We sell survey and inspection equipment from a catalogue to surveyors, utilities and site-security firms. They want a quadcopter drone that keeps working in rain and dust and can be mended on site.

1. Carry a 2.2 kg payload. Weigh no more than 7.8 kg ready to fly without it, so 10 kg at takeoff.
2. Hover for 40 minutes without payload on our standard sealed battery: 44.4 V, 12 Ah, 161 × 191 × 68 mm, 3.9 kg, AS150 socket on a 161 × 68 end. It must be swapped without tools.
3. Full thrust of at least 1.7 times takeoff weight, for gusts.
4. IP56, and work from −10 to 45 °C.
5. Take our payload plate: 5.5 mm thick, with keyholes for 4 mm necks and 6 mm heads. They lie 70 mm apart across the aircraft and 104 mm along it, the right rear one 6 mm further aft. The plate's left edge, 44 mm from its centreline, has a 3 mm locking hole 30 mm aft of centre.
6. Leave at least 140 mm free height between the ground and the payload mount.
7. Supply payloads with 15 V at 4 A on two XT30 plugs and battery voltage at 8 A on one XT60. Offer two serial ports, two CAN ports and USB.
8. With propellers off, fit our transport case, 720 × 720 × 430 mm inside.
9. A broken arm must be replaceable on site with hand tools and no soldering.
10. We expect to sell 200 a year. Aim for a works cost of 4,000 USD without battery, with tooling spread over 600 aircraft.
11. We have a general engineering shop with machining, sheet metal, small-batch printing and electronics assembly. Regular suppliers cover castings, mouldings, rubber, extrusions, springs, wire forms, gears and finishing. None works in carbon fibre.

## Design

**What the aircraft must lift and survive**

- Thrust: 1.7 × 10 kg × 9.81 = 167 N, or 42 N a rotor. I choose rotors for 50 N and design the arms for 100 N.
- Hover: 44.4 V × 12 Ah = 533 Wh, so 40 minutes allows 800 W, with the battery run flat.
- Landing: 4 g on one skid. My mass estimate with payload is 10.8 kg, so each of two legs takes 10.8 × 9.81 × 4 / 2 = 212 N.

**Rotor size, arms and battery place**

Four 533 mm discs sweep 0.89 m². Lifting 7.8 kg ideally takes 453 W. At an assumed 57% overall efficiency that is 800 W.

| Choice | Option | At the brief's limits | Verdict |
|---|---|---|---|
| Propeller | 457 mm | 933 W, 34 min | Too short a flight |
| | **533 mm** | 800 W, 40 min; 1.47 N·m at 50 N | Chosen, but leaves no reserve for landing |
| | 600 mm | 711 W, but 711 mm square in the 720 mm case, and 1.65 N·m at 50 N | Tight in the case; my 50 N is over the motor's 1.52 N·m peak |
| Arms | Folding | A hinge must pass bending, air and cables | The case does not need it |
| | **Fixed** | 645 mm square without propellers | Chosen |
| Battery | In the shell | 68 mm more depth and a sealed door | Loses |
| | **Open box below** | Slides in from behind | Chosen |
| Tubes | Carbon fibre | Arm tube about 25 g | No supplier; works against the cost aim |
| | **7075 aluminium** | Arm tube 44 g | Chosen, and paid for in mass |

An 805 mm motor diagonal puts neighbouring shafts 569 mm apart, leaving 36 mm between discs.

**Torque at each rotor**

- Loaded hover needs 738 W ideally, or about 1,290 W from the battery. With 85% reaching the shafts, each gets 275 W. At an estimated 56 rev/s that is 275 / (2π × 56) = 0.78 N·m, against 1.14 N·m continuous.
- Torque rises with thrust: 0.78 × 50 / 26.5 = 1.47 N·m, against 1.52 N·m peak. The margin is thin and needs a thrust-stand test.
- Speed at 50 N is about 4,600 rpm. At 130 rpm/V that takes 35 V of the 44.4 V, leaving 9 V for the winding. No gearbox is needed.
- Lift passes from the bell to the shaft collar, then through a clip and shim to the 696 bearings, which push up against a lip in the motor base.

The propeller folds on pivots 18 mm from the shaft. At the unloaded 5,770 rpm a blade pulls 0.033 kg × 604² × 0.10 m = 1.2 kN. A steel bush seated in hub and cover takes this pull. The pivot screw tightens on the bush, so a wave spring alone sets the hinge friction.

**Arm and frame**

The 28 × 1 mm tube sits 48 mm deep in an aluminium root socket. At 100 N the moment at the socket mouth is 100 × 177.5 = 17.8 N·m. Divided by 553 mm³, that is 32 MPa. The socket's shank, 25.9 mm outside and 24 mm inside, sees 30 N·m where it enters the root block: 66 MPa against about 240 MPa for 6061.

A threaded collar closes four jaws on the tube; 2 mm of travel closes them by 0.43 mm. Screws at both ends stop the tube from twisting. Hands grip the socket's ribs and band, and the leads are drawn through its bore. Square edges there would cut both, so band and bore have 0.4 mm chamfers and the ribs end in a 45° slope. Two 1.5 mm plates, 32 mm apart, hold the root blocks.

**Cooling air without rain**

Openings in the pod would let rain reach the controller. Air instead enters a filtered nose, passes through body and arm, and rises through four 12 × 6 mm ports to a fan under the motor bell. It leaves through 30 slots in the vent ring. A wall on the motor base separates inlet from outlet. Water that passes the filter meets a trap wall and drains through felt wicks. The canopy skirt laps over a foam seam.

**Legs, battery box and payload**

Each 18 × 0.8 mm leg leans 16°. If the cross tube gives no help, the landing moment at the leg socket is 212 × sin 16° × 278 = 16.2 N·m, or 91 MPa.

The box floor is screwed to saddles on the cross tubes. Four studs below it take the payload plate, and a spring plunger locks it.

**Pieces and how they are made**

| Family | Material | Process | What it asks of the shape |
|---|---|---|---|
| Frame plates | 7075 | Laser cut | Flat, one gauge each |
| Box floor, payload platform | 5052 | Laser cut; platform ear bent | Open bend radius |
| Arm, leg, skid, cross tubes | 7075 | Sawn, drilled | Plain ends |
| Root blocks, sockets, motor base, bell | 6061 | Milled or turned | Bearing seats cut in one chucking |
| Motor shaft | 420 stainless | Turned, hardened, ground | Plain journals |
| Pods, blades, skid tees | PA6-GF30 | Injection moulded | Draft; pod seat bored afterwards |
| Shells | PC-ABS | Injection moulded | Even 1.5 mm walls |
| Grille, brackets, holders, cross clamps | PA12 | Powder printed | No tooling |
| Box walls, avionics tray | Phenolic laminate | Routed | Flat |
| Arm seals, port cap | Silicone | Compression moulded | Parting behind the lip |

Bought parts include stators, magnets, bearings, wave springs, flight electronics, antennas, connectors and the plunger.

**Cables**

The 10 mm² battery lead is sized for 4 × 15 + 8 + 2.5 = 70.5 A. Each arm carries power and signal leads inside its tube. The power leads are soldered in the pod, and every lead plugs in at the body. The payload supply is fused at 10 A and the regulator at 5 A.

**Assembly and service**

1. Build and test each arm with its pod, motor and controller.
2. Fit the boards to the lower shell, then the frame, leg sockets and antennas.
3. Fit the legs, battery box and skids.
4. Slide in the arms, tighten the collars and plug in the power leads.
5. Add the avionics with their signal leads, upper plate, canopy, nose grille and propellers.

To change an arm, remove the canopy's eight screws, cut one cable tie, unplug the leads, and release one locating screw and the collar.

**Check against the brief**

1. Mass: **missed**. I estimate 8.6 kg empty and 10.8 kg loaded. If 10 kg is a firm limit, payload falls to 1.4 kg. The 4.7 kg without battery must lose 0.8 kg; a mass budget has to show where, starting with root blocks and battery box.
2. Hover: **missed**. At 8.6 kg the same sum gives 920 W and about 35 minutes. At 7.8 kg it gives 40, but a flat battery means a fall, so the flight controller must be set to warn the pilot at 20% charge and land at 10%. That keeps 53 Wh, or 2.5 minutes at the loaded 1,290 W, and cuts the hover to about 31 minutes, or 36 at 7.8 kg. The controller judges charge by battery voltage, so discharge runs in hover, with and without payload, must set both levels. For that reserve the 600 mm propeller has to be worked through: at 7.8 kg, 711 W gives 45 minutes, 40 of them before the landing starts, and 42 N takes 1.39 of the motor's 1.52 N·m. Both rest on my estimates, so a trial rotor must confirm them, and the mass budget must also absorb the longer arms and blades. Tool-free battery change: met, with a strap and one plug; the 161 mm wide pack slides between pads 161 mm apart.
3. Thrust: not shown yet. I calculate 200 / 106 = 1.9 at 44.4 V, but that takes 1.47 of the motor's 1.52 N·m. The required 1.7 takes 45 N and 1.32 N·m a rotor; a thrust stand must confirm it, also on a nearly empty battery, or the motor must grow.
4. IP56 and temperature: to be tested, with the air flow. The bearings carry the only running seals.
5. Payload plate: met. The studs stand 70 × 104 mm apart, the right rear one 6 mm further aft, with 4 mm necks, 6 mm heads and a 6 mm gap for the 5.5 mm plate. The 3 mm pin, 30 mm aft, enters the left edge by 4 mm.
6. Free height: met, 158 mm under the latch knob against 140 mm.
7. Payload supplies and ports: met by rating: 4 A at 15 V over two XT30, 8 A at battery voltage on one XT60, and two serial ports, two CAN ports and USB on the port board.
8. Case: met, 645 × 645 × 390 mm in 720 × 720 × 430 mm. With propellers on it stands 394 mm.
9. Arm change: met for hand tools and no soldering. Reaching the tie and the plugs through the upper plate's windows is to be tested; otherwise its 28 screws come out.
10. Cost: not costed. Stock aluminium tube, flat-cut plates and untooled printed parts serve it. Quotes and shop hours, with tooling spread over 600 aircraft, must be summed against 4,000 USD before release.
11. Making: the table's processes lie with the shop and its regular suppliers, and none needs carbon fibre. Only hardening the motor shaft has no named source; one must be found.

Other weak spots: moulding warp of both shells is untested, and the lower shell has sharp inside corners; a mould-flow study and radii there must come before the moulds are ordered. Pulling the battery plug is the only isolation, close to the propellers; the flight controller must therefore lock the motors from power-up until the pilot arms them from a distance, and again after landing.

Not yet in the model that follows:

- Lighter airframe and larger propeller: both hold up release, unless the buyer accepts the misses.
- Radii in the lower shell's inside corners: needed before its mould is ordered.
- Flight controller settings: the motor lock must be made and proved before the first flight, and the low-battery levels set by the discharge runs before release.

design.py (build123d, millimetres) builds the pieces and their assembly, and ends with product, the parts list, where each made piece names the folder of its shop programs. Part 1 of 4:

FILE: design.py
"""Weatherproof industrial quadcopter, 805 mm wheelbase. The nose points to -y."""
import functools
import math

from build123d import *


# ---- Layout
WHEELBASE = 805
ARM_Z = 331
ARM_ANGLES = (225, 315, 45, 135)
ROTOR_ANGLES = (-32, 28, -32, 37)
M25_CLEAR, M3_CLEAR, M4_CLEAR = 2.9, 3.4, 4.3
LEAD_IN, INSERT_D, INSERT_L = 0.4, 4, 4
BOARD_T, BOARD_CORNER = 1.6, 3
PAIR_PITCH, WIRE_HOLE_D, MAIN_HOLE_D = 6, 2.15, 5  # soldered leads
XT60_PITCH, XT60_HOLE_D = 7.2, 4.5  # upright XT60 sockets
DRAIN_D, WICK_D, WICK_T = 4, 4.4, 3  # weep holes with a felt wick that keeps dust out
PEG_HOLE_D, PEG_INSET = 3, 4.18  # Micro-Fit 3.0 right-angle sockets
PACK_VOLTS, MOTOR_AMPS, PAYLOAD_AMPS, FEED_AMPS = 44.4, 15, 8, 2.5
MAIN_AMPS = 4 * MOTOR_AMPS + PAYLOAD_AMPS + FEED_AMPS

# ---- Pod: z from the arm's axis, x outward from the motor's axis
POD_R, POD_WALL, POD_DRAFT = 36, 2.5, 1
POD_BOTTOM, POD_RIM, DECK_UNDER, DECK_TOP, MOTOR_FOOT = -13.5, 12, 11, 13.5, 15
SLEEVE_R, SLEEVE_END, TUBE_STOP, POD_PORT_H = 16, -86, -40.5, 21
SLIT_W, SLIT_END, POD_PIN_Z = 1.5, -53, -18.5
LUG_XS, LUG_Z, LUG_R, LUG_HALF = (-61, -76), -19.3, 3.6, 4.25
AIR_PORT, AIR_PORT_R = (12, 6), 14.5  # four ports lead the arm's air through deck and motor foot to the eye of the fan
LIMITER_D, LIMITER_PRESS, LIMITER_L, LIMITER_FLANGE = 5, 0.06, 3.95, (9, 1)  # the motor screws come tight on these
LEAD_R, LEAD_ANGLES, LEAD_HOLE_D = 26, (-15, 0, 15), 4  # the stator leads cross the pod to their pads
LENS_Z, LENS_SIZE, LENS_T, WINDOW_SIZE, LENS_PLUG = 2, (44, 14), 2.2, (39, 9), 1.2
SINK_R, SINK_BOTTOM, SINK_SKIN, SINK_PAD_TOP = 35.75, -16, -14.8, -11.85
SINK_SCREW_R, SINK_SCREW_ANGLES, SINK_BOSS_R = 31.5, (60, 120, 240, 300), 2.8
SINK_POCKET, SINK_POCKET_X, SINK_DRAIN = (22, 42), 9, (9, -15)
O_RING_BORE, O_RING_CORD, GROOVE_R, GROOVE_W, GROOVE_DEPTH = 68, 1, 34.35, 1.5, 0.75  # squeezed by a quarter
FOOT_RING_BORE, FOOT_GROOVE_R = 39, 19.9  # the O-ring under the motor's foot
HEAT_PAD_SIZE, HEAT_PAD_X, HEAT_PAD_T = (14, 42), -11.5, 1
ESC_R, ESC_Z, ESC_NOTCH_R, ESC_BOSS_R, ESC_TAP_DEPTH = 32, -11, 3.8, 2.1, 6.5
ESC_HOLES, ESC_SUPPLY_X, PHASE_X, PHASE_YS = ((-20, 21), (-20, -21), (2, -28), (24.5, 14)), 8.5, -23, (-13, 0, 13)
RING_R, RING_TOP_R, RING_BORE, RING_TOP = 37, 35, 66, 20
RING_SLOTS, RING_SLOT_W, RING_SLOT_H = 30, 4, 5

# ---- Motor 6010, 24 slots and 28 magnets
MOTOR_D, MOTOR_TOP = 66.7, 44
FOOT_D, FOOT_TOP, FOOT_CIRCLE, CLIP_ROOM_D = 43, 20, 30, 13
DUCT_BORE, DUCT_D = 36, 39  # the wall that parts the fan's inlet from its outlet
STEM_D, STEM_SHOULDER_D, STEM_TOP, STEM_LIP_D = 20, 22, 37.5, 12.5
BEARING_BORE, BEARING_D, BEARING_W, BEARING_INNER_D = 6, 15, 5, 8.9  # 696-2RS
BEARING_ZS = (15, 31.5)
SPACER_Z = BEARING_ZS[0] + BEARING_W
SPACER_L, SPACER_BAND = BEARING_ZS[1] - SPACER_Z, 0.02  # both spacers are as long as each other within the bearings' end play
SHAFT_SPACER_D, SHAFT_SPACER_BORE, SHAFT_SPACER_RIB_D, SHAFT_SPACER_NECK = 8.5, 6.1, 11.8, 4
STATOR_D, STATOR_Z, STATOR_H, SLOTS, STATOR_HOLE_D = 60, 25.5, 10, 24, 5.2
YOKE_R, TOOTH_W, SHOE_T, SLOT_GAP = 20, 2.6, 1, 1.8
COIL_W, COIL_OVER, COIL_RS = 5, 2.5, (20.5, 28.5)
MAGNETS, MAGNET_R, MAGNET_ARC, MAGNET_H, MAGNET_NOTCH_W = 28, 30.4, 10.5, 11, 6
MAGNET_TOP = STATOR_Z + (STATOR_H + MAGNET_H) / 2
FLUX_BORE, FLUX_Z, FLUX_TOP = 64, 20.6, 39
BELL_SPIGOT_Z, BELL_HUB_Z, BELL_INSIDE_R, BELL_UNDER, BELL_ROOF, BELL_BEVEL = 34.5, 36.5, 30.8, 38.5, 42.6, (4, 2)
BELL_HUB_D, VANES, VANE_T, VANE_RS, VANE_CORNER = 8.5, 10, 1.4, (14, 29.8), 2.1
SHAFT_D, SHAFT_Z, SHAFT_TOP, SHAFT_PRESS = 6, 12.5, 58.5, 0.02
SHAFT_COLLAR_D, HUB_PLAY, BEARING_PRESS = 8, 0.04, 0.01
SHIM_T, CLIP_T, CLIP_GROOVE_D = 0.3, 0.7, 5  # DIN 6799 5
CLIP_Z = BEARING_ZS[0] - SHIM_T - CLIP_T

# ---- Folding propeller 2170
PROP_D, PROP_PITCH = 533, 178
PIVOT_X, PROP_SCREW_Y = 18, 11
HUB_END_R, HUB_SIDE_R, HUB_T, HUB_BOSS_D, HUB_BOSS_H, COVER_T = 11, 5, 3, 16, 3, 2.5
ROOT_D, ROOT_T, ROOT_L, WASHER_T, BUSH_D, POST_D = 22, 5.5, 13, 0.5, 6, 8
ROOT_Z = MOTOR_TOP + HUB_T + HUB_BOSS_H + WASHER_T
ROOT_BACK = PIVOT_X - POST_D / 2 - 0.05  # the root's trailing side, which meets a hub post when the blade folds back
SPRING_D, SPRING_BORE, SPRING_H, SPRING_POCKET = 9.6, 8, 1.8, (10.2, 1.5)  # wave spring, 4 high when free: 40 N and 0.1 N m of friction
COVER_BOSS_H, HUB_SEAT, COVER_SEAT = 1.2, 1.5, 2.6  # seats of the pivot bush
BUSH_BORE, BUSH_PLAY, EYE_D = 4.2, 0.05, 6.2
HINGE_H = ROOT_T + 2 * WASHER_T + SPRING_H - SPRING_POCKET[1]
COVER_Z = ROOT_Z - WASHER_T + HINGE_H + COVER_BOSS_H
BLADE_LAND = 0.9  # blunt edges that the melt can fill
# radius, leading edge ahead of the pivot's line, chord, thickness, share of the pitch angle, rise, and near the root the edges' thickness
BLADE_ROWS = ((PIVOT_X + ROOT_L, ROOT_D / 2, ROOT_D / 2 + ROOT_BACK, ROOT_T, 0, 0, ROOT_T), (40, 11.5, 28, 5.5, 0.2, 0, 4.2), (50, 13, 36, 5.2, 0.6, -0.1, 2.6),
              (64, 15, 47, 4.7, 0.92, -0.5, 1.4), (85, 16, 50, 4.1, 1, 0, 1.15), (115, 15, 45, 3.4, 1, 0.8, 1), (150, 13.5, 39, 2.7, 1, 1.4), (190, 11.5, 33, 2.1, 1, 1.8),
              (225, 9, 26, 1.7, 1, 2), (250, 6, 20, 1.4, 1, 2.1), (PROP_D / 2, 1, 10, 1.2, 1, 2.2))
FOLD_AHEAD, FOLD_BACK = 103, 90

# ---- Arm: radii from the aircraft's centre
TUBE_D, TUBE_WALL, TUBE_START = 28, 1, 177
TUBE_L = WHEELBASE / 2 + TUBE_STOP - TUBE_START
PIN_HOLE_D, PIN_FROM_END, TUBE_PLAY = 3.2, 5, 0.05
BLOCK_START, BLOCK_L, BLOCK_W, BLOCK_H, BLOCK_WAIST, BLOCK_SCOOP_R = 72, 30, 40, 32, 16, 6.3
BLOCK_SCREWS, BLOCK_WINDOW_D, TAP_DEPTH = (22, 32), 18, 8.5
SHANK_D, SOCKET_BORE, NECK_D, RIB_ROOT_R = 26, 24, 27, 10.5
SOCKET_START, ROOT_TIE_AT, ROOT_TIE_ANGLES = 65, 68.5, (158, 202)  # a lip with two holes for the harness's tie
KNUCKLE_START, KNUCKLE_D, RIB_W, BAND_START, BAND_D, BAND_END = 158, 30, 3, 176, 35, 186
THREAD_D, THREAD_PITCH, THREAD_START, THREAD_END = 32, 1, 188.5, 200
NOSE_D, CONE_START, NOSE_END, NOSE_TIP_D, JAW_SLIT_W, JAW_L = 30.5, 219, 225, 29.2, 3, 15  # collet under the collar
COLLAR_D, COLLAR_START, COLLAR_STEP, COLLAR_END, COLLAR_TIP_D = 35.5, 188, 221, 228, 34.5  # 2 of travel close the jaws by 0.43
SEAL_D, SEAL_SEAT_D, SEAL_LIP, SEAL_DEPTH, SEAL_SQUEEZE = 44, 39, 2, 6, 0.4

PLATE_T = 1.5
LOWER_Z, UPPER_Z = ARM_Z - BLOCK_H / 2 - PLATE_T, ARM_Z + BLOCK_H / 2
FRAME_FLOOR, FRAME_ROOF = LOWER_Z + PLATE_T, UPPER_Z + PLATE_T
LOWER_PLAN, UPPER_PLAN = (116, 112, 135), (101, 101, 104)  # half width, half length, distance from the centre to the slanted corner sides
WELL_SIZE, WELL_R, HATCH_SIZE, HATCH_Y = 104, 16, (64, 32), 84
ACCESS_SIZE, ACCESS_Y, SIDE_ACCESS_SIZE, SIDE_ACCESS_X = (70, 52), 58, (44, 52), 62
STANDOFF_D, MAIN_TIE, DRIVER_HOLE_D = 6, (5, 60), 7
LEG_POST_D, LEG_POST_FOOT, EAR_MARGIN = 7.5, (22, 4), 7
SIDE_STANDOFF, END_STANDOFF, SHELL_POST = (96, 41), (41, 96), (109, 41)
TRAY_SIZE, TRAY_T, TRAY_WING, TRAY_NECK, INERTIAL_X = (50, 130), 2, (26, 62), 34, -63
DAMPER_AT, WING_DAMPER_Y = (18, 59), 25  # 130 g on four balls of 0.8 N/mm bounce at 25 Hz, under half the rotors' 56 Hz
DAMPER_D, DAMPER_H, DAMPER_NECK_D, DAMPER_LIP, DAMPER_WALL = 12, 8, 6, (8, 1.5), 1.2
TRAY_SLOT, TRAY_SLOT_Y = (30, 14), 43
TRAY_Z = FRAME_FLOOR + DAMPER_H
CONTROLLER_SIZE, INERTIAL_SIZE, RADIO_SIZE, RECEIVER_D, RECEIVER_H = (42, 64, 19), (26, 34, 20), (42, 66, 18), 54, 12
RADIO_X = 79

# ---- Shell
SHELL_PLAN, SHELL_WALL, SHELL_CORNER, SHELL_DRAFT = (119, 130, 140), 1.5, 12, 0.7
CROWN_PLAN, CROWN_Z, SHOULDER_R = (117, 115, 139.5), 372, 6
# y from the middle, heights of the channel, the ridge and the shoulder
ROOF_ROWS = ((0, 365, 369, 357), (45, 363, 366.5, 356.5), (90, 355.5, 359.5, 354), (135, 340, 342, 340))
CHANNEL_X, RIDGE_X, ROOF_HALF = 54, 72, 126
BELLY_Z, BELLY_X, CHEEK, CHINE_Z = 282, 50, (68, 275), 305.5
ARCH_X, ARCH_Y = 85, 81  # recess for the legs and antennas
SHELL_BOSS_D, SHELL_BOSS_Z, POST_STUD_L = 8, 351, 5
END_POST, END_POST_FOOT, END_BOSS_Z, END_SEAT_D, END_SEAT_Z = (53, 118), 285, 337, 7, 282.2  # posts that close nose and tail, screwed from under the belly
GASKET_T, GASKET_FREE = 1, 1.5  # closed-cell foam, squeezed by a third
SEAM_GAP, SEAM_FREE, FLANGE_W, FLANGE_H = 2, 3, 1, 1.5  # the seam's foam lies on a flange of the lower shell
SKIRT_Z, SKIRT_TOP, SKIRT_T, SKIRT_PLAY, SKIRT_BREAK = 327.5, 337, 1.2, 0.4, 45  # the canopy laps over the seam between the arm seals
LOWER_RIM, UPPER_RIM = ARM_Z - SEAM_GAP / 2, ARM_Z + SEAM_GAP / 2
ARCH_Z = LOWER_Z - GASKET_T - SHELL_WALL
BOARD_Z, BOSS_D, BOSS_PILOT = 292, 6, 2.3
POWER_SIZE, POWER_HOLES = (88, 88), ((39, 16), (-39, 16), (-18, -39), (18, -39))
ARM_SOCKET, BATTERY_PADS_X, BATTERY_PADS_Y, SERVICE_SOCKET, PAYLOAD_SOCKET_X, FEED_SOCKET_Y = (35, 34), 7, 16, (23, 29.5), -35, -18
REGULATOR_SIZE, REGULATOR_AT, REGULATOR_HOLES = (84, 46), (0, -87), ((30, 19), (-30, 19), (-38, -19), (38, -19))
PORT_SIZE, PORT_AT, PORT_HOLES = (66, 38), (-16, 107), ((28, 4), (-28, 4), (-14, -14))
PORT_WINDOW, PORT_Z, CAP_LIP, CAP_T, CAP_BEAD = (62, 11), 296, 3, 2, 0.8
PORT_XS, MEMBRANE_D, MEMBRANE_T = (-23, -12, -1, 10), 4, 0.6  # a payload's data lead is pushed through the skin over its socket
CAP_TAB, TETHER_L, TETHER_W, ANCHOR_D = (3, 12, 12), 21, 4, 4
MAIN_GROMMET, MAIN_GROMMET_AT, LEAD_GROMMET = (16, 20, 24), (35, 300), (7, 9.5, 13)  # bore, panel hole, flange
LEAD_GROMMET_X, LEAD_GROMMET_Y = 76.8, -62
GRILLE_OUTLINE, GRILLE_NOTCH, GRILLE_T = ((34, 276.5), (45, 279.5), (48.5, 284), (48.5, 321.5)), (21, 3.5), 7  # x and z of its right half
HOOK_AT, HOOK_W, HOOK_NECK, HOOK_RISE = (45.5, 8), 3, 2.5, 2.6  # the grille hooks into the nose
GRILLE_SCREW, CHIN_TAB, GRILLE_BOSS_H = (24, -122.5), (12, 16, 3), 7.5  # and is screwed from below
TRAP_HALF, TRAP_Y, TRAP_TOP, TRAP_WALL = 48, -116, 321, 1.1  # air climbs over this wall; water runs out at a drain in the floor before it
KEEL_DRAIN, KEEL_Z = (67.5, 110), 275.5
VENT_SIZE, VENT_PITCH, VENTS, VENT_Z = (9, 26), 14.8, 6, 301.5
FILTER_SIZE, FILTER_T, FILTER_FREE, MESH_T, MESH_HOLE_D, MESH_PITCH = (86, 31), 3, 4, 0.5, 2.2, 3.2
MESH_HOLES = [(column * MESH_PITCH, row * 2.8) for row in range(-4, 5) for column in ((-0.5, 0.5) if row % 2 else (-1, 0, 1))]

SKID_X, SKID_D, SKID_L, GEAR_WALL = 190.5, 16, 450, 0.8
CAP_D, CAP_L, CAP_END, CAP_BORE = 26, 22, 4, 15.6
SKID_Z = CAP_D / 2
LEG_D, LEG_Y, LEAN, LEG_PLAY = 18, 67, 16, 0.1
LEG_START, LEG_END, SOCKET_MOUTH = 9, 300, 278  # along the leg from the skid's axis
LEG_SOCKET_R, LEG_LUG_X, LEG_SCREW_AT, SAW_D, SAW_AT, SAW_W = 10.5, -17.5, (-13.6, 5), 32, (-23, 9), 1.2
LEG_SOCKET_HOLES = ((-8, 0), (4, 5.5), (4, -5.5))
TEE_WALL, TEE_HALF, TEE_H, TEE_GAP, TEE_WEB, TEE_SCREW = 2, 22, 36, 0.3, 3.8, (15, 14)
CROSS_D, CROSS_WALL, CROSS_Z, CROSS_L = 10, 1, 182, 248
CLAMP_D, CLAMP_SPAN, CLAMP_BOSS = 22, (-8, 16), 11.2
FORK_W, FORK_H, FORK_GAP, FORK_TIP, FORK_CROTCH, FORK_SWING, FORK_BEVEL = 26.8, 8, 22.8, -4.5, 13.2, 28, 4
SPIGOT_D, SPIGOT_L, DOWEL_D, DOWEL_HOLE_D = 7.85, 16, 2, 2.1
CRUSH_D, CRUSH_LEAD_IN = 4.5, 0.2
HOLDER_AT, HOLDER_RING_H, HOLDER_X, HOLDER_SPAN, HOLDER_WALL, HOLDER_BOSS = 246, 18, -18.5, (-25, 9), 3, 13.5
XT60_SIZE, XT30_SIZE = (8.2, 15.5, 24), (10.2, 5.2, 16)

# ---- Antennas
ANTENNA_AT, ANTENNA_TILT, ANTENNA_L, ANTENNA_W, ANTENNA_T, ANTENNA_SEAM = (141, 290), 35, 83, 17, 9, 12
BOLT_FLATS, BOLT_HEAD_H, BOLT_L = 7, 2.8, 60  # ISO 4017 M4
BRACKET_X, BRACKET_HALF, BRACKET_FOOT, BRACKET_SCREW_Y, BARREL_D = 108, 24, (12, 52, 7), 10, 14
COAX_Y, COAX_HOLE_D, COAX_BUSH_D, PEG_D, PEG_R = -21, 4.5, 7, 2, 4.6
LEVER_W, LEVER_HEAD_D, LEVER_HEAD_T, LEVER_L, LEVER_TAIL_W, LEVER_TAIL_T, LEVER_EYE_Y = 14, 11, 8, 19, 9.5, 3, 11

# ---- Battery box and payload platform
BOX_W, BOX_L, BOX_Z, BOX_H, PANEL_T = 174, 204, 189, 74, 1.5
BOX_INSIDE_X, BOX_INSIDE_Y, BOX_FLOOR = BOX_W / 2 - PANEL_T, BOX_L / 2 - PANEL_T, BOX_Z + PANEL_T
BOX_FRONT_W = 156  # the corner angles show beside the front panel
GRIP_NOTCH, GRIP_Z = (34, 38), 39  # room for fingers on the battery's flanks
ANGLE_T, CORNER_LEG, CORNER_H, CORNER_HOLE, CORNER_ZS = 2.5, 20, 72, 15.5, (5, 67)
RAIL_LEG, RAIL_L, RAIL_Y, RAIL_HOLE, RAIL_YS = 12, 170, 12, 7.5, (-65, 0, 65)
SADDLE_X, SADDLE_W, SADDLE_R, SADDLE_SCREW_Y, SADDLE_EAR_T = 68, 6, 7, 9, 5.5
BATTERY_SIZE, PAD_SIZE = (161, 191, 68), (40, 40, 5)
FLOOR_PAD_AT, WALL_PAD_AT = (51, 24), (40, 40)
BATTERY_Z = BOX_FLOOR + PAD_SIZE[2]
BATTERY_SOCKET = (MAIN_GROMMET_AT[0], 44)
STRAP_W, STRAP_T, FLOOR_TAIL, FLOOR_WINDOW = 25, 1.2, 2, (56, 80)
END_WINDOW, END_WINDOW_AT = (40, 28), (38, 80)
PLATFORM_T, PLATFORM_Z, PLATFORM_RING, PLATFORM_BAR = 3, 171, (56, 47), 12
STUD_AT, STUD_L, STUD_NECK_D, STUD_HEAD_D, STUD_COLLAR_D, STUD_THREAD_L = (35, 52), 11, 4, 6, 9, 8
KEY_STUD_Y, STUD_COLLAR_H = 58, 3  # one stud stands further aft, so a payload goes on one way round only
LATCH_AT, LATCH_EAR = (45, 30, -6.25), (14, 12.5)  # inner face of the ear that holds the plunger; its width and drop
LATCH_D, LATCH_L, LATCH_PIN_D, LATCH_STROKE, LATCH_KNOB = 6, 17, 3, 5, (14, 12)

SIN, COS, TAN = (f(math.radians(LEAN)) for f in (math.sin, math.cos, math.tan))
LEG_TOP = (LOWER_Z - SKID_Z) / COS
LEG_TOP_X = SKID_X - LEG_TOP * SIN
LEG_HEAD = Plane((0, 0, LEG_TOP - SOCKET_MOUTH), (COS, 0, -SIN), (SIN, 0, COS))
CROSS_AT = (CROSS_Z - SKID_Z) / COS
CROSS_X = SKID_X - CROSS_AT * SIN
CROSS_REACH = CROSS_X - CROSS_L / 2
FORK_PIN_X = (CROSS_L - SPIGOT_L) / 2
BELLY_SLOPE = math.atan2(CHINE_Z - CHEEK[1], SHELL_PLAN[0] - CHEEK[0])
UP = (Align.CENTER, Align.CENTER, Align.MIN)
CUT = Mode.SUBTRACT


# ---- Shared features
def polar(r, degrees):
    return r * math.cos(math.radians(degrees)), r * math.sin(math.radians(degrees))


def corners(x, y):
    return [(-x, -y), (x, -y), (x, y), (-x, y)]


def taper(height, degrees=POD_DRAFT):
    return abs(height) * math.tan(math.radians(degrees))


def outline(points, plane=Plane.XY):
    with BuildSketch(plane) as sketch:
        with BuildLine():
            Polyline(*points, close=True)
        make_face()
    return sketch.sketch


def turn(points, mode=Mode.ADD):
    """Revolves (radius, z) points about z."""
    revolve(outline(points, Plane.XZ), Axis.Z, mode=mode)


def pins(points, d, start, end, mode=Mode.ADD, plane=Plane.XY):
    """Cylinders at points of a plane, from start to end along its normal."""
    with BuildSketch(plane.offset(start)) as sketch:
        with Locations(*points):
            Circle(d / 2)
    extrude(sketch.sketch, end - start, dir=plane.z_dir, mode=mode)


def holes(points, d, start, end, plane=Plane.XY):
    pins(points, d, start, end, CUT, plane)


def pad(points, size, radius, start, end, mode=Mode.ADD, plane=Plane.XY):
    """Rounded rectangles at points of a plane, from start to end along its normal."""
    with BuildSketch(plane.offset(start)) as sketch:
        with Locations(*points):
            RectangleRounded(*size, radius) if radius else Rectangle(*size)
    extrude(sketch.sketch, end - start, dir=plane.z_dir, mode=mode)


def octagon(plan, z=0, inset=0, radius=SHELL_CORNER):
    half_w, half_l, corner = (size - inset for size in plan)
    reach = corner * math.sqrt(2)
    right = [(reach - half_l, -half_l), (half_w, half_w - reach), (half_w, reach - half_w), (reach - half_l, half_l)]
    with BuildSketch(Plane.XY.offset(z)) as sketch:
        Polygon(*right, *[(-x, -y) for x, y in right], align=None)
        fillet(sketch.vertices(), radius - inset)
    return sketch.sketch


def led_in_bore(d, start, end):
    """A bore along z with a lead-in at each mouth."""
    r = d / 2
    turn([(0, start), (r + LEAD_IN, start), (r, start + LEAD_IN), (r, end - LEAD_IN), (r + LEAD_IN, end), (0, end)], CUT)


def tube(d, bore, length):
    with BuildPart() as part:
        Cylinder(d / 2, length, align=UP)
        Hole(bore / 2)
    return part.part


CENTRE = [(0, 0)]
FOOT_HOLES = [polar(FOOT_CIRCLE / 2, a) for a in ARM_ANGLES]
SINK_HOLES = [polar(SINK_SCREW_R, a) for a in SINK_SCREW_ANGLES]
PIVOTS = [(PIVOT_X, 0), (-PIVOT_X, 0)]
PROP_HOLES = [(0, PROP_SCREW_Y), (0, -PROP_SCREW_Y)]
BLOCK_HOLES = corners(BLOCK_SCREWS[0] / 2, BLOCK_SCREWS[1] / 2)
FRAME_HOLES = [tuple(Vector(BLOCK_START + BLOCK_L / 2 + x, y).rotate(Axis.Z, a))[:2] for a in ARM_ANGLES for x, y in BLOCK_HOLES]
UPPER_HOLES = [*FRAME_HOLES, *corners(*END_STANDOFF), *corners(*SIDE_STANDOFF), *corners(LEG_TOP_X, LEG_Y)]
SHELL_HOLES = [*corners(*SIDE_STANDOFF), *corners(*SHELL_POST)]
LEG_HOLES = [(sx * (LEG_TOP_X + x), sy * LEG_Y + y) for sx, sy in corners(1, 1) for x, y in LEG_SOCKET_HOLES]
SADDLE_HOLES = [(x, y + side * SADDLE_SCREW_Y) for x, y in corners(SADDLE_X, LEG_Y) for side in (-1, 1)]
RAIL_HOLES = [(side * (BOX_INSIDE_X - RAIL_HOLE), RAIL_Y + y) for side in (-1, 1) for y in RAIL_YS]
FRONT_HOLES = [(side * (BOX_INSIDE_X - CORNER_HOLE), z) for side in (-1, 1) for z in CORNER_ZS]
SIDE_HOLES = [*[(CORNER_HOLE - BOX_INSIDE_Y, z) for z in CORNER_ZS], *[(RAIL_Y + y, RAIL_HOLE) for y in RAIL_YS]]
BOARD_HOLES = [*POWER_HOLES, *[(x + REGULATOR_AT[0], y + REGULATOR_AT[1]) for x, y in REGULATOR_HOLES], *[(x + PORT_AT[0], y + PORT_AT[1]) for x, y in PORT_HOLES]]
VENT_XS = [(k - (VENTS - 1) / 2) * VENT_PITCH for k in range(VENTS)]
GRILLE_HOLES = [(side * GRILLE_SCREW[0], GRILLE_SCREW[1]) for side in (-1, 1)]
TRAP_DRAIN = (0, GRILLE_SCREW[1])
LEAD_HOLES = [polar(LEAD_R, a) for a in LEAD_ANGLES]
DAMPERS = [*corners(*DAMPER_AT)[1:3], (INERTIAL_X, WING_DAMPER_Y), (INERTIAL_X, -WING_DAMPER_Y)]
STUDS = [*corners(*STUD_AT)[:3], (-STUD_AT[0], KEY_STUD_Y)]
MAIN_GROMMET_HOLE = (MAIN_GROMMET_AT[0], PORT_Z - MAIN_GROMMET_AT[1])
NOSE_FACE, TAIL_FACE = (Plane(Pos(0, side * (SHELL_PLAN[1] - taper(LOWER_RIM - z, SHELL_DRAFT)), z) * Rot(-side * (90 + SHELL_DRAFT), 0, 0)) for side, z in ((-1, VENT_Z), (1, PORT_Z)))
LEAD_SEATS = [Plane((side * LEAD_GROMMET_X, LEAD_GROMMET_Y, CHEEK[1] + (LEAD_GROMMET_X - CHEEK[0]) * math.tan(BELLY_SLOPE)), (0, 1, 0),
                    (side * math.sin(BELLY_SLOPE), 0, -math.cos(BELLY_SLOPE))) for side in (-1, 1)]


# ---- Pod
@functools.cache
def pod_room():
    inside = POD_R - POD_WALL
    with BuildPart() as room:
        turn([(0, SINK_BOTTOM), (inside, SINK_BOTTOM), (inside - taper(DECK_UNDER - 2 - SINK_BOTTOM), DECK_UNDER - 2), (inside - 3, DECK_UNDER), (0, DECK_UNDER)])
    return room.part


@functools.cache
def sleeve_core():
    """The tube's seat as moulded, with draft, and the port for cables and air."""
    length, mouth = TUBE_STOP - SLEEVE_END, TUBE_D / 2 - 0.05
    with BuildPart() as core:
        with Locations(Plane.YZ.offset(SLEEVE_END - length)):
            Cone(mouth + taper(length, 0.55), mouth - taper(length, 0.55), 2 * length, align=UP)
        with BuildSketch(Plane.YZ.offset(TUBE_STOP)):
            Circle(TUBE_D / 2 - TUBE_WALL)
            Rectangle(TUBE_D, POD_PORT_H, mode=Mode.INTERSECT)
        extrude(amount=12, taper=POD_DRAFT)
    return core.part


def air_ports(z):
    with BuildSketch(Plane.XY.offset(z)) as ports:
        with PolarLocations(AIR_PORT_R, 4):
            SlotOverall(*AIR_PORT, rotation=90)
    return ports.sketch


def pod_moulding():
    with BuildPart() as pod:
        # clamp sleeve with its lugs and the boss of the anti-rotation screw
        pins(CENTRE, 2 * SLEEVE_R, SLEEVE_END, -POD_R / 2, plane=Plane.YZ)
        for x in LUG_XS:
            with BuildSketch(Plane.XY.offset(LUG_Z + 6)):
                with Locations((x, 0)):
                    Rectangle(2 * LUG_R + 1, 2 * (LUG_HALF + taper(3, 0.6)))
            extrude(amount=-6 - LUG_R, taper=0.6)
        fillet(pod.edges().filter_by(Axis.Y).group_by(Axis.Z)[0], LUG_R - 0.6)
        with Locations((TUBE_STOP - PIN_FROM_END, 0, POD_PIN_Z)):
            Cone(INSERT_D, INSERT_D + 0.3, INSERT_L, align=UP)
        for side in (1, -1):
            extrude(outline([(SLEEVE_END, 0), (SLEEVE_END + taper(20), side * 20), (SLEEVE_END - 1, side * 20)], Plane.XZ), 20, both=True, mode=CUT)
        turn([(0, POD_RIM), (RING_R + 0.3, POD_RIM), (RING_R + 0.6, RING_TOP), (0, RING_TOP)], CUT)
        turn([(0, POD_BOTTOM), (POD_R + 0.1, POD_BOTTOM), (POD_R + 0.3, LUG_Z), (0, LUG_Z)], CUT)
        # cup with the spigot for the red ring and the motor's seat
        spigot = RING_BORE / 2 - 0.1
        turn([(0, POD_BOTTOM), (POD_R - taper(POD_BOTTOM), POD_BOTTOM), (POD_R, 0), (POD_R - taper(POD_RIM), POD_RIM), (spigot, POD_RIM), (spigot, DECK_TOP),
              (FOOT_D / 2 + 1.3, DECK_TOP), (FOOT_D / 2 + 1.2, MOTOR_FOOT + 1), (FOOT_D / 2 + 0.1, MOTOR_FOOT + 1), (FOOT_D / 2 + 0.1, MOTOR_FOOT), (0, MOTOR_FOOT)])
        add(pod_room(), mode=CUT)
        with Locations(*[(x, y, POD_BOTTOM) for x, y in SINK_HOLES]):
            Cone(SINK_BOSS_R - 0.4, SINK_BOSS_R - 0.1, DECK_UNDER + 0.5 - POD_BOTTOM, align=UP)
        holes(CENTRE, CLIP_ROOM_D, DECK_UNDER, MOTOR_FOOT)
        holes(FOOT_HOLES, LIMITER_D, DECK_UNDER, MOTOR_FOOT)
        extrude(air_ports(MOTOR_FOOT), DECK_UNDER - MOTOR_FOOT, taper=POD_DRAFT, mode=CUT)
        turn([(FOOT_GROOVE_R + x, MOTOR_FOOT + z) for x, z in corners(GROOVE_W / 2, GROOVE_DEPTH)], CUT)
        holes(LEAD_HOLES, LEAD_HOLE_D, DECK_UNDER, DECK_TOP)
        # tube seat, slit and window
        add(sleeve_core(), mode=CUT)
        with BuildSketch(Plane.XY.offset(-TUBE_D / 2 + 1)):
            with Locations((SLEEVE_END, 0)):
                Rectangle(2 * (SLIT_END - SLEEVE_END), SLIT_W)
        extrude(amount=-11, taper=-0.6, mode=CUT)
        pad([(0, LENS_Z)], WINDOW_SIZE, WINDOW_SIZE[1] / 2 - 0.5, POD_R / 2, POD_R + 1, CUT, Plane.YZ)
        # the controller board hangs on these webbed bosses, solder side down
        height = DECK_UNDER + 0.5 - ESC_Z - BOARD_T
        with Locations(*[(x, y, ESC_Z + BOARD_T) for x, y in ESC_HOLES]):
            Cone(ESC_BOSS_R, ESC_BOSS_R + taper(height, 0.6), height, align=UP)
        with BuildSketch(Plane.XY.offset(ESC_Z + BOARD_T + 1)):
            for x, y in ESC_HOLES:
                with PolarLocations(ESC_R, 1, math.degrees(math.atan2(y, x))):
                    Rectangle(2 * POD_WALL, 1)
        extrude(amount=height - 1, taper=-0.6)
    return pod.part


def make_pod_housing():
    with BuildPart() as pod:
        add(pod_moulding())
        holes(CENTRE, TUBE_D, SLEEVE_END, TUBE_STOP, Plane.YZ)  # 28 mm arm tube
        holes(SINK_HOLES, 2.5, POD_BOTTOM, POD_BOTTOM + TAP_DEPTH)
        holes(ESC_HOLES, 2, ESC_Z + BOARD_T, ESC_Z + BOARD_T + ESC_TAP_DEPTH)
        holes([(x, LUG_Z) for x in LUG_XS], M3_CLEAR, -6, 6, Plane.XZ)
        holes([(TUBE_STOP - PIN_FROM_END, 0)], INSERT_D, POD_PIN_Z, 0)
    return pod.part


def make_motor_limiter():
    """A flanged bush in the deck: the motor screw clamps metal to metal, and the nylon bears only the flight loads."""
    r, (flange_d, flange_t) = (LIMITER_D + LIMITER_PRESS) / 2, LIMITER_FLANGE
    with BuildPart() as limiter:
        turn([(M3_CLEAR / 2, -flange_t), (flange_d / 2, -flange_t), (flange_d / 2, 0), (r, 0), (r, LIMITER_L - LEAD_IN), (r - 0.1, LIMITER_L), (M3_CLEAR / 2, LIMITER_L)])
    return limiter.part


def make_light_lens():
    """A curved cap whose plug is bonded into the pod's window."""
    low, high = LENS_Z - LENS_SIZE[1] / 2, LENS_Z + LENS_SIZE[1] / 2
    with BuildPart() as plug:
        turn([(POD_R - LENS_PLUG, low), (POD_R + 0.5, low), (POD_R + 0.5, high), (POD_R - LENS_PLUG, high)])
        pad([(0, LENS_Z)], [s - 0.2 for s in WINDOW_SIZE], WINDOW_SIZE[1] / 2 - 0.6, 0, 2 * POD_R, Mode.INTERSECT, Plane.YZ)
    with BuildPart() as lens:
        with BuildSketch(Plane.XZ):
            with BuildLine():
                crown = ThreePointArc((POD_R + 1, low - 0.5), (POD_R + LENS_T, LENS_Z), (POD_R + 1, high + 0.5))
                Polyline(crown @ 1, (POD_R, high + 0.5), (POD_R, low - 0.5), crown @ 0)
            make_face()
        revolve(axis=Axis.Z)
        pad([(0, LENS_Z)], LENS_SIZE, LENS_SIZE[1] / 2 - 0.5, 0, 2 * POD_R, Mode.INTERSECT, Plane.YZ)
        add(plug.part)
    return lens.part


def make_controller_sink():
    with BuildPart() as sink:
        turn([(0, SINK_BOTTOM), (SINK_R - 1, SINK_BOTTOM), (SINK_R, SINK_BOTTOM + 1), (SINK_R, POD_BOTTOM), (0, POD_BOTTOM)])
        pad([(HEAT_PAD_X, 0)], HEAT_PAD_SIZE, 2, POD_BOTTOM, SINK_PAD_TOP)
        pad([(SINK_POCKET_X, 0)], SINK_POCKET, 6, SINK_SKIN, POD_BOTTOM, CUT)
        turn([(GROOVE_R + x, POD_BOTTOM + z) for x, z in corners(GROOVE_W / 2, GROOVE_DEPTH)], CUT)
        holes([SINK_DRAIN], DRAIN_D, SINK_BOTTOM, SINK_SKIN)
        holes(SINK_HOLES, M25_CLEAR, SINK_BOTTOM, POD_BOTTOM)
    return sink.part


def o_ring(bore):
    with BuildPart() as ring:
        Torus((bore + O_RING_CORD) / 2, O_RING_CORD / 2)
    return ring.part


def make_drain_wick():
    with BuildPart() as wick:
        Cylinder(WICK_D / 2, WICK_T, align=UP)
    return wick.part


def make_thermal_pad():
    with BuildPart() as sheet:
        pad(CENTRE, HEAT_PAD_SIZE, 2, 0, HEAT_PAD_T)
    return sheet.part


def make_controller_board():
    with BuildPart() as board:
        Cylinder(ESC_R, BOARD_T, align=UP)
        holes(SINK_HOLES, 2 * ESC_NOTCH_R, 0, BOARD_T)
        holes(ESC_HOLES, 2.2, 0, BOARD_T)
        holes([(ESC_SUPPLY_X, 0), (ESC_SUPPLY_X + PAIR_PITCH, 0), *[(PHASE_X, y) for y in PHASE_YS]], WIRE_HOLE_D, 0, BOARD_T)
    return board.part


def make_vent_ring():
    with BuildPart() as ring:
        turn([(RING_BORE / 2, POD_RIM), (RING_R, POD_RIM), (RING_R, POD_RIM + 2), (RING_TOP_R, RING_TOP), (RING_BORE / 2, RING_TOP)])
        with BuildSketch(Plane.XY.offset(POD_RIM)):
            with PolarLocations(RING_TOP_R, RING_SLOTS):
                Rectangle(8, RING_SLOT_W)
        extrude(amount=RING_SLOT_H, mode=CUT)
    return ring.part


# ---- Motor
def make_motor_base():
    """Its ring wall reaches the stator's yoke, so the holes in the yoke draw on the pod alone, and rain in the vent ring has no way into it."""
    seat, seat_top, stem = (BEARING_D - BEARING_PRESS) / 2, BEARING_ZS[1] + BEARING_W, STEM_D / 2 - 0.02
    with BuildPart() as base:
        turn([(seat + LEAD_IN, MOTOR_FOOT), (FOOT_D / 2 - LEAD_IN, MOTOR_FOOT), (FOOT_D / 2, MOTOR_FOOT + LEAD_IN),
              (FOOT_D / 2, FOOT_TOP), (DUCT_D / 2, FOOT_TOP), (DUCT_D / 2, STATOR_Z), (stem, STATOR_Z), (stem, STEM_TOP - LEAD_IN), (stem - LEAD_IN, STEM_TOP),
              (STEM_LIP_D / 2, STEM_TOP), (STEM_LIP_D / 2, seat_top), (seat, seat_top), (seat, MOTOR_FOOT + LEAD_IN)])
        turn([(STEM_SHOULDER_D / 2, FOOT_TOP), (DUCT_BORE / 2, FOOT_TOP), (DUCT_BORE / 2, STATOR_Z), (STEM_SHOULDER_D / 2, STATOR_Z)], CUT)
        extrude(air_ports(MOTOR_FOOT), FOOT_TOP - MOTOR_FOOT, mode=CUT)
        holes(FOOT_HOLES, 3, MOTOR_FOOT, FOOT_TOP)
    return base.part


def make_bearing_spacer():
    return tube(BEARING_D - 0.1, STEM_LIP_D, SPACER_L)


def make_shaft_spacer():
    """It backs the upper inner ring on the lower one, so no ball bears the force that presses the shaft in. Until then its rib centres it in the bearing spacer."""
    neck, rib, rib_top = SHAFT_SPACER_D / 2, SHAFT_SPACER_RIB_D / 2, SPACER_L - SHAFT_SPACER_NECK
    with BuildPart() as spacer:
        turn([(0, 0), (neck, 0), (neck, SHAFT_SPACER_NECK), (rib, SHAFT_SPACER_NECK), (rib, rib_top), (neck, rib_top), (neck, SPACER_L), (0, SPACER_L)])
        led_in_bore(SHAFT_SPACER_BORE, 0, SPACER_L)
    return spacer.part


def make_bearing_inner():
    return tube(BEARING_INNER_D, BEARING_BORE, BEARING_W)


def make_bearing_outer():
    return tube(BEARING_D, BEARING_INNER_D + 0.4, BEARING_W)


@functools.cache
def make_stator():
    with BuildPart() as core:
        with BuildSketch():
            Circle(STATOR_D / 2)
            Circle(STATOR_D / 2 - SHOE_T, mode=CUT)
            with PolarLocations(STATOR_D / 2, SLOTS, 180 / SLOTS):
                Rectangle(4 * SHOE_T, SLOT_GAP, mode=CUT)
            with PolarLocations((YOKE_R + STATOR_D / 2 - SHOE_T) / 2, SLOTS):
                Rectangle(STATOR_D / 2 - YOKE_R, TOOTH_W)
            Circle(YOKE_R)
            Circle(STEM_D / 2, mode=CUT)
            with PolarLocations(FOOT_CIRCLE / 2, 8):
                Circle(STATOR_HOLE_D / 2, mode=CUT)
        extrude(amount=STATOR_H)
    return core.part


def make_winding():
    """A coil on each tooth, and the ring of crossovers under them."""
    length, middle = COIL_RS[1] - COIL_RS[0], sum(COIL_RS) / 2
    with BuildPart() as coil:
        pad([(0, STATOR_H / 2)], (COIL_W, STATOR_H + 2 * COIL_OVER), 0, -length / 2, length / 2, plane=Plane.YZ)
        chamfer(coil.edges().filter_by(Axis.X), 1.2)
        pad([(0, STATOR_H / 2)], (TOOTH_W, STATOR_H), 0, -length / 2, length / 2, CUT, Plane.YZ)
    with BuildPart() as winding:
        with PolarLocations(middle, SLOTS):
            add(coil.part)
        turn([(COIL_RS[0] + 0.3, -COIL_OVER - 0.5), (COIL_RS[1] - 1, -COIL_OVER - 0.5), (COIL_RS[1] - 1, -COIL_OVER + 0.3), (COIL_RS[0] + 0.3, -COIL_OVER + 0.3)])
    return winding.part


def make_magnet():
    with BuildPart() as magnet:
        revolve(outline([(MAGNET_R, 0), (FLUX_BORE / 2 - 0.03, 0), (FLUX_BORE / 2 - 0.03, MAGNET_H), (MAGNET_R, MAGNET_H)], Plane.XZ), Axis.Z, MAGNET_ARC)
    return magnet.part


def make_flux_ring():
    return tube(MOTOR_D, FLUX_BORE, FLUX_TOP - FLUX_Z)


def fan_cell():
    """The room between two vanes of the fan."""
    with BuildSketch() as cell:
        Circle(VANE_RS[1])
        Circle(VANE_RS[0], mode=CUT)
        apex = VANE_T / 2 / math.sin(math.pi / VANES)
        x, y = polar(MOTOR_D, 180 / VANES)
        Polygon((apex, 0), (apex + x, -y), (apex + x, y), align=None, mode=Mode.INTERSECT)
        fillet([v for v in cell.vertices() if abs(v.Y) > 1], VANE_CORNER)
    return cell.sketch


def make_rotor_bell():
    """Its fan takes air from the holes in the stator's yoke, and drives it down between the coils to the vent ring: 30 Pa in a hover.

    Notches in the spigot seat and space the magnets. The finished rotor is balanced to G6.3 with epoxy putty in the fan's cells.
    """
    bore, spigot, cell = (SHAFT_D - SHAFT_PRESS) / 2, FLUX_BORE / 2 - 0.02, fan_cell()
    with BuildPart() as bell:
        turn([(bore, BELL_HUB_Z), (BELL_HUB_D / 2, BELL_HUB_Z), (BELL_HUB_D / 2, BELL_UNDER), (BELL_INSIDE_R, BELL_UNDER), (BELL_INSIDE_R, BELL_SPIGOT_Z),
              (spigot - LEAD_IN / 2, BELL_SPIGOT_Z), (spigot, BELL_SPIGOT_Z + LEAD_IN), (spigot, FLUX_TOP), (MOTOR_D / 2, FLUX_TOP), (MOTOR_D / 2, MOTOR_TOP - BELL_BEVEL[1]),
              (MOTOR_D / 2 - BELL_BEVEL[0], MOTOR_TOP), (bore, MOTOR_TOP)])
        with BuildSketch(Plane.XY.offset(BELL_UNDER)):
            with PolarLocations(0, VANES):
                add(cell)
        extrude(amount=BELL_ROOF - BELL_UNDER, mode=CUT)
        with BuildSketch(Plane.XY.offset(BELL_SPIGOT_Z)):
            with PolarLocations(BELL_INSIDE_R, MAGNETS):
                Rectangle(4, MAGNET_NOTCH_W)
        extrude(amount=MAGNET_TOP - BELL_SPIGOT_Z, mode=CUT)
        holes(PROP_HOLES, 3, BELL_UNDER, MOTOR_TOP)
    return bell.part


def make_motor_shaft():
    """Its collar takes the thrust of the bell, and centres the hub."""
    r, collar, top = SHAFT_D / 2, (SHAFT_COLLAR_D - HUB_PLAY) / 2, MOTOR_TOP + HUB_T
    with BuildPart() as shaft:
        pins(CENTRE, SHAFT_D, SHAFT_Z, SHAFT_TOP)
        chamfer(shaft.edges().filter_by(GeomType.CIRCLE), LEAD_IN)
        turn([(r, MOTOR_TOP), (collar, MOTOR_TOP), (collar, top - LEAD_IN), (collar - LEAD_IN, top), (r, top)])
        turn([(CLIP_GROOVE_D / 2, CLIP_Z), (SHAFT_D, CLIP_Z), (SHAFT_D, CLIP_Z + CLIP_T + 0.05), (CLIP_GROOVE_D / 2, CLIP_Z + CLIP_T + 0.05)], CUT)
    return shaft.part


def make_shaft_shim():
    return tube(BEARING_INNER_D, SHAFT_D + 0.1, SHIM_T)


def make_shaft_clip():
    with BuildPart() as clip:
        with BuildSketch():
            Circle(5.5)
            Circle(CLIP_GROOVE_D / 2, mode=CUT)
            Rectangle(6, 4.1, align=(Align.MIN, Align.CENTER), mode=CUT)
        extrude(amount=CLIP_T)
    return clip.part


# ---- Propeller
def hub_outline():
    """A lozenge round both pivots and both motor screws."""
    span = math.hypot(PIVOT_X, PROP_SCREW_Y)
    normal = math.degrees(math.atan2(PIVOT_X, PROP_SCREW_Y) + math.asin((HUB_END_R - HUB_SIDE_R) / span))
    (ex, ey), (sx, sy) = polar(HUB_END_R, normal), polar(HUB_SIDE_R, normal)
    right = [(sx, -PROP_SCREW_Y - sy), (PIVOT_X + ex, -ey), (PIVOT_X + ex, ey), (sx, PROP_SCREW_Y + sy)]
    with BuildSketch() as sketch:
        with BuildLine():
            for way in (1, -1):
                a, b, c, d = [(way * x, way * y) for x, y in right]
                Line(a, b)
                ThreePointArc(b, (way * (PIVOT_X + HUB_END_R), 0), c)
                Line(c, d)
                ThreePointArc(d, (0, way * (PROP_SCREW_Y + HUB_SIDE_R)), (-d[0], d[1]))
        make_face()
    return sketch.sketch


def make_hub_plate():
    with BuildPart() as hub:
        extrude(hub_outline(), HUB_T, dir=(0, 0, 1))
        pins(PIVOTS, HUB_BOSS_D, HUB_T, HUB_T + HUB_BOSS_H)
        holes(PIVOTS, 4, 0, HUB_T + HUB_BOSS_H)
        holes(PIVOTS, BUSH_D, HUB_T + HUB_BOSS_H - HUB_SEAT, HUB_T + HUB_BOSS_H)
        holes(PROP_HOLES, M3_CLEAR, 0, HUB_T)
        holes(CENTRE, SHAFT_COLLAR_D, 0, HUB_T)
    return hub.part


def make_propeller_cover():
    """Drawn with its bosses up; it is fitted upside down."""
    with BuildPart() as cover:
        extrude(hub_outline(), COVER_T, dir=(0, 0, 1))
        pins(PIVOTS, HUB_BOSS_D, COVER_T, COVER_T + COVER_BOSS_H)
        holes(PIVOTS, M4_CLEAR, 0, COVER_T + COVER_BOSS_H)
        holes(PIVOTS, BUSH_D, COVER_T + COVER_BOSS_H - COVER_SEAT, COVER_T + COVER_BOSS_H)
        holes(PIVOTS, SPRING_POCKET[0], COVER_T + COVER_BOSS_H - SPRING_POCKET[1], COVER_T + COVER_BOSS_H)
        holes(PROP_HOLES, M3_CLEAR, 0, COVER_T)
        holes(CENTRE, SHAFT_D + 0.3, 0, COVER_T)
    return cover.part


def make_hub_post():
    return tube(POST_D, M3_CLEAR, COVER_Z - MOTOR_TOP - HUB_T)


def make_blade_bush():
    """Seated in hub and cover, it takes the blade's 1.2 kN in double shear. The screw comes tight on it, so the wave spring alone sets the hinge's friction."""
    return tube(BUSH_D - BUSH_PLAY, BUSH_BORE, HUB_SEAT + HINGE_H + COVER_SEAT)


def make_blade_washer():
    return tube(HUB_BOSS_D, EYE_D, WASHER_T)


def make_hinge_spring():
    return tube(SPRING_D, SPRING_BORE, SPRING_H + 0.2)

def blade_section(hand, radius, ahead, chord, thickness, share, rise, land=BLADE_LAND):
    """A cambered aerofoil on the helix of the propeller's pitch, with a land on each edge."""
    slope = math.tan(share * math.atan(PROP_PITCH / (2 * math.pi * radius)))
    stations = ((0, 0), (0.06, 0.55), (0.18, 0.9), (0.35, 1), (0.55, 0.85), (0.78, 0.48), (1, 0))

    def skin(side):
        return [(hand * (ahead - u * chord), ROOT_T / 2 + rise + slope * (ahead - u * chord) + 0.12 * share * chord * u * (1 - u) + side * (land + full * (thickness - land)) / 2)
                for u, full in stations]

    with BuildSketch(Plane.YZ.offset(radius - PIVOT_X)) as section:
        with BuildLine():
            back, face = skin(1), skin(-1)
            Spline(*back)
            Line(back[-1], face[-1])
            Spline(*face[::-1])
            Line(face[0], back[0])
        make_face()
    return section.sketch


def blade(hand):
    """A flat root whose full section flows into the aerofoil without a step."""
    r = ROOT_D / 2
    with BuildPart() as part:
        loft([blade_section(hand, *row) for row in BLADE_ROWS])
        with BuildSketch():
            with BuildLine():
                heel = ThreePointArc((0, hand * r), (-r, 0), polar(r, -hand * 108))
                Polyline(heel @ 1, (ROOT_L - 6, -hand * ROOT_BACK), (ROOT_L, -hand * ROOT_BACK), (ROOT_L, hand * r), heel @ 0)
            make_face()
        extrude(amount=ROOT_T, dir=(0, 0, 1))
        holes(CENTRE, EYE_D, 0, ROOT_T)
    return part.part


def make_blade_ccw():
    return blade(1)


def make_blade_cw():
    return blade(-1)


# ---- Arm: z is the distance from the aircraft's centre, and +x points down
def make_arm_tube():
    with BuildPart() as arm:
        add(tube(TUBE_D, TUBE_D - 2 * TUBE_WALL, TUBE_L))
        holes([(0, PIN_FROM_END), (0, TUBE_L - PIN_FROM_END)], PIN_HOLE_D, 0, TUBE_D, Plane.YZ)
    return arm.part


def knuckle_outline():
    """A round with a rib on either side, for the spanner that holds against the collar."""
    with BuildSketch() as knuckle:
        Circle(KNUCKLE_D / 2)
        Rectangle(RIB_W, 2 * BAND_D)
        fillet([v for v in knuckle.vertices() if 1 < abs(v.Y) < BAND_D / 2], RIB_ROOT_R)
    return knuckle.sketch


def make_root_socket():
    """Its bore, ribs and band have broken edges, to spare leads and hands."""
    shank, seat, knuckle = SHANK_D / 2 - 0.03, (TUBE_D + TUBE_PLAY) / 2, knuckle_outline()
    bore, band, rib = SOCKET_BORE / 2, BAND_D / 2, BAND_D / 2 - LEAD_IN
    with BuildPart() as socket:
        turn([(bore, SOCKET_START + LEAD_IN), (bore + LEAD_IN, SOCKET_START), (shank - LEAD_IN, SOCKET_START), (shank, SOCKET_START + LEAD_IN),
              (shank, BLOCK_START + BLOCK_L), (NECK_D / 2, BLOCK_START + BLOCK_L),
              (NECK_D / 2, KNUCKLE_START), (KNUCKLE_D / 2 - LEAD_IN, KNUCKLE_START), (rib, KNUCKLE_START + rib - KNUCKLE_D / 2 + LEAD_IN), (rib, BAND_START),
              (band, BAND_START + LEAD_IN), (band, BAND_END - LEAD_IN), (rib, BAND_END), (NOSE_D / 2, BAND_END), (NOSE_D / 2, THREAD_START), (THREAD_D / 2, THREAD_START),
              (THREAD_D / 2, THREAD_END - 0.75), (NOSE_D / 2, THREAD_END), (NOSE_D / 2, CONE_START), (NOSE_TIP_D / 2, NOSE_END), (seat + 0.2, NOSE_END), (seat, NOSE_END - 0.6),
              (seat, TUBE_START), (bore + LEAD_IN, TUBE_START), (bore, TUBE_START - LEAD_IN)])
        with BuildSketch(Plane.XY.offset(KNUCKLE_START)):
            Circle(BAND_D / 2 + 1)
            add(knuckle, mode=CUT)
        extrude(amount=BAND_START - KNUCKLE_START, mode=CUT)
        with BuildSketch(Plane.XY.offset(NOSE_END)):
            with PolarLocations(TUBE_D / 2, 4):
                Rectangle(6, JAW_SLIT_W)
        extrude(amount=-JAW_L, mode=CUT)
        holes([(0, TUBE_START + PIN_FROM_END)], 3, 0, BAND_D, Plane.YZ)
        holes([(0, BLOCK_START + BLOCK_L / 2)], PIN_HOLE_D, 0, BAND_D, Plane.XZ)
        for a in ROOT_TIE_ANGLES:
            holes([(0, ROOT_TIE_AT)], PIN_HOLE_D, 0, BAND_D, Plane.YZ.rotated((0, 0, a)))
    return socket.part


def make_arm_collar():
    """Its cone closes the socket's four jaws on the tube."""
    core = (THREAD_D - THREAD_PITCH) / 2
    cone_mouth = CONE_START - (2 * core - NOSE_D) * (NOSE_END - CONE_START) / (NOSE_D - NOSE_TIP_D)
    with BuildPart() as collar:
        turn([(THREAD_D / 2, COLLAR_START), (COLLAR_D / 2 - LEAD_IN, COLLAR_START), (COLLAR_D / 2, COLLAR_START + LEAD_IN), (COLLAR_D / 2, COLLAR_STEP),
              (COLLAR_TIP_D / 2, COLLAR_STEP + 0.5), (COLLAR_TIP_D / 2, COLLAR_END - 1), (COLLAR_TIP_D / 2 - 1, COLLAR_END), (NOSE_TIP_D / 2, COLLAR_END), (NOSE_TIP_D / 2, NOSE_END),
              (core, cone_mouth), (core, THREAD_END + 3), (THREAD_D / 2, THREAD_END + 3)])
    return collar.part


def make_arm_seal():
    """A dished boot: its lip lies on the shell, its bore grips the socket's neck."""
    face, seat, neck = SHELL_PLAN[2], SEAL_SEAT_D / 2 + SEAL_SQUEEZE, NECK_D / 2 - SEAL_SQUEEZE
    with BuildPart() as seal:
        turn([(neck, face - SEAL_DEPTH), (seat, face - SEAL_DEPTH), (seat, face), (SEAL_D / 2, face), (SEAL_D / 2, face + SEAL_LIP - 0.8), (SEAL_D / 2 - 0.8, face + SEAL_LIP),
              (seat, face + SEAL_LIP), (seat - 2.5, face - 3), (neck, face - 3.5)])
    return seal.part


def block_outline():
    with BuildSketch() as plan:
        RectangleRounded(BLOCK_L, BLOCK_W, 3)
        with Locations((0, BLOCK_WAIST + BLOCK_SCOOP_R), (0, -BLOCK_WAIST - BLOCK_SCOOP_R)):
            SlotOverall(2 * BLOCK_SCOOP_R + 5, 2 * BLOCK_SCOOP_R, mode=CUT)
    return plan.sketch


def make_root_block():
    with BuildPart() as block:
        extrude(block_outline(), BLOCK_H / 2, both=True)
        holes(CENTRE, SHANK_D, -BLOCK_L / 2, BLOCK_L / 2, Plane.YZ)
        holes(CENTRE, BLOCK_WINDOW_D, -BLOCK_H / 2, BLOCK_H / 2)
        for side in (1, -1):
            holes(BLOCK_HOLES, 3, side * BLOCK_H / 2, side * (BLOCK_H / 2 - TAP_DEPTH))
        holes(CENTRE, 3, 0, BLOCK_W, Plane.XZ)
    return block.part


# ---- Centre frame
def make_lower_plate():
    """It spreads the radio's heat. A driver reaches the screws of all three boards through it, and the boards come out by the well."""
    with BuildPart() as plate:
        extrude(octagon(LOWER_PLAN, radius=6), PLATE_T)
        pad(CENTRE, (WELL_SIZE, WELL_SIZE), WELL_R, 0, PLATE_T, CUT)
        pad([(0, HATCH_Y), (0, -HATCH_Y)], HATCH_SIZE, 6, 0, PLATE_T, CUT)
        holes([*FRAME_HOLES, *LEG_HOLES, *corners(*SIDE_STANDOFF), *corners(*END_STANDOFF), *corners(*SHELL_POST),
               *corners(BRACKET_X, BRACKET_SCREW_Y), *corners(*MAIN_TIE)[2:]], M3_CLEAR, 0, PLATE_T)
        holes([(BRACKET_X, COAX_Y), (-BRACKET_X, -COAX_Y)], COAX_BUSH_D + 0.5, 0, PLATE_T)
        holes(DAMPERS, DAMPER_NECK_D, 0, PLATE_T)
        holes(BOARD_HOLES[len(POWER_HOLES):], DRIVER_HOLE_D, 0, PLATE_T)
    return plate.part


def make_upper_plate():
    """An octagon with an ear over each leg."""
    half_w, half_l, corner = UPPER_PLAN
    reach, ear = corner * math.sqrt(2), LEG_Y + EAR_MARGIN
    quarter = [(half_w, reach - half_w), (LEG_TOP_X + EAR_MARGIN + 2, ear), (reach - ear, ear), (reach - half_l, half_l)]
    half = [*[(x, -y) for x, y in quarter[::-1]], *quarter]
    with BuildPart() as plate:
        with BuildSketch() as plan:
            Polygon(*half, *[(-x, -y) for x, y in half], align=None)
            fillet(plan.vertices(), 6)
        extrude(amount=PLATE_T)
        pad([(0, ACCESS_Y), (0, -ACCESS_Y)], ACCESS_SIZE, 14, 0, PLATE_T, CUT)
        pad([(SIDE_ACCESS_X, 0), (-SIDE_ACCESS_X, 0)], SIDE_ACCESS_SIZE, 10, 0, PLATE_T, CUT)
        holes(UPPER_HOLES, M3_CLEAR, 0, PLATE_T)
    return plate.part


def make_leg_post():
    """It stands over a leg's socket, and shares the leg's moment between both plates."""
    with BuildPart() as post:
        pins(CENTRE, LEG_POST_FOOT[0], 0, LEG_POST_FOOT[1])
        pins(CENTRE, LEG_POST_D, 0, BLOCK_H)
        holes(LEG_SOCKET_HOLES, M3_CLEAR, 0, LEG_POST_FOOT[1])
        holes(CENTRE, 3, BLOCK_H - TAP_DEPTH, BLOCK_H)
    return post.part


def pillar(length):
    with BuildPart() as post:
        Cylinder(STANDOFF_D / 2, length, align=UP)
        if length < 3 * TAP_DEPTH:
            Hole(1.5)
        else:
            holes(CENTRE, 3, 0, TAP_DEPTH)
            holes(CENTRE, 3, length - TAP_DEPTH, length)
    return post.part


def make_standoff():
    return pillar(BLOCK_H)


def make_avionics_tray():
    """The flight controller lies in its middle and the inertial unit on its wing; their common centre is that of the four dampers."""
    with BuildPart() as tray:
        with BuildSketch() as plan:
            Rectangle(*TRAY_SIZE)
            Rectangle(-INERTIAL_X, TRAY_NECK, align=(Align.MAX, Align.CENTER))
            with Locations((INERTIAL_X, 0)):
                Rectangle(*TRAY_WING)
            fillet(plan.vertices(), 6)
        extrude(amount=TRAY_T)
        pad([(0, TRAY_SLOT_Y), (0, -TRAY_SLOT_Y)], TRAY_SLOT, 4, 0, TRAY_T, CUT)
        holes(DAMPERS, DAMPER_NECK_D, 0, TRAY_T)
    return tray.part
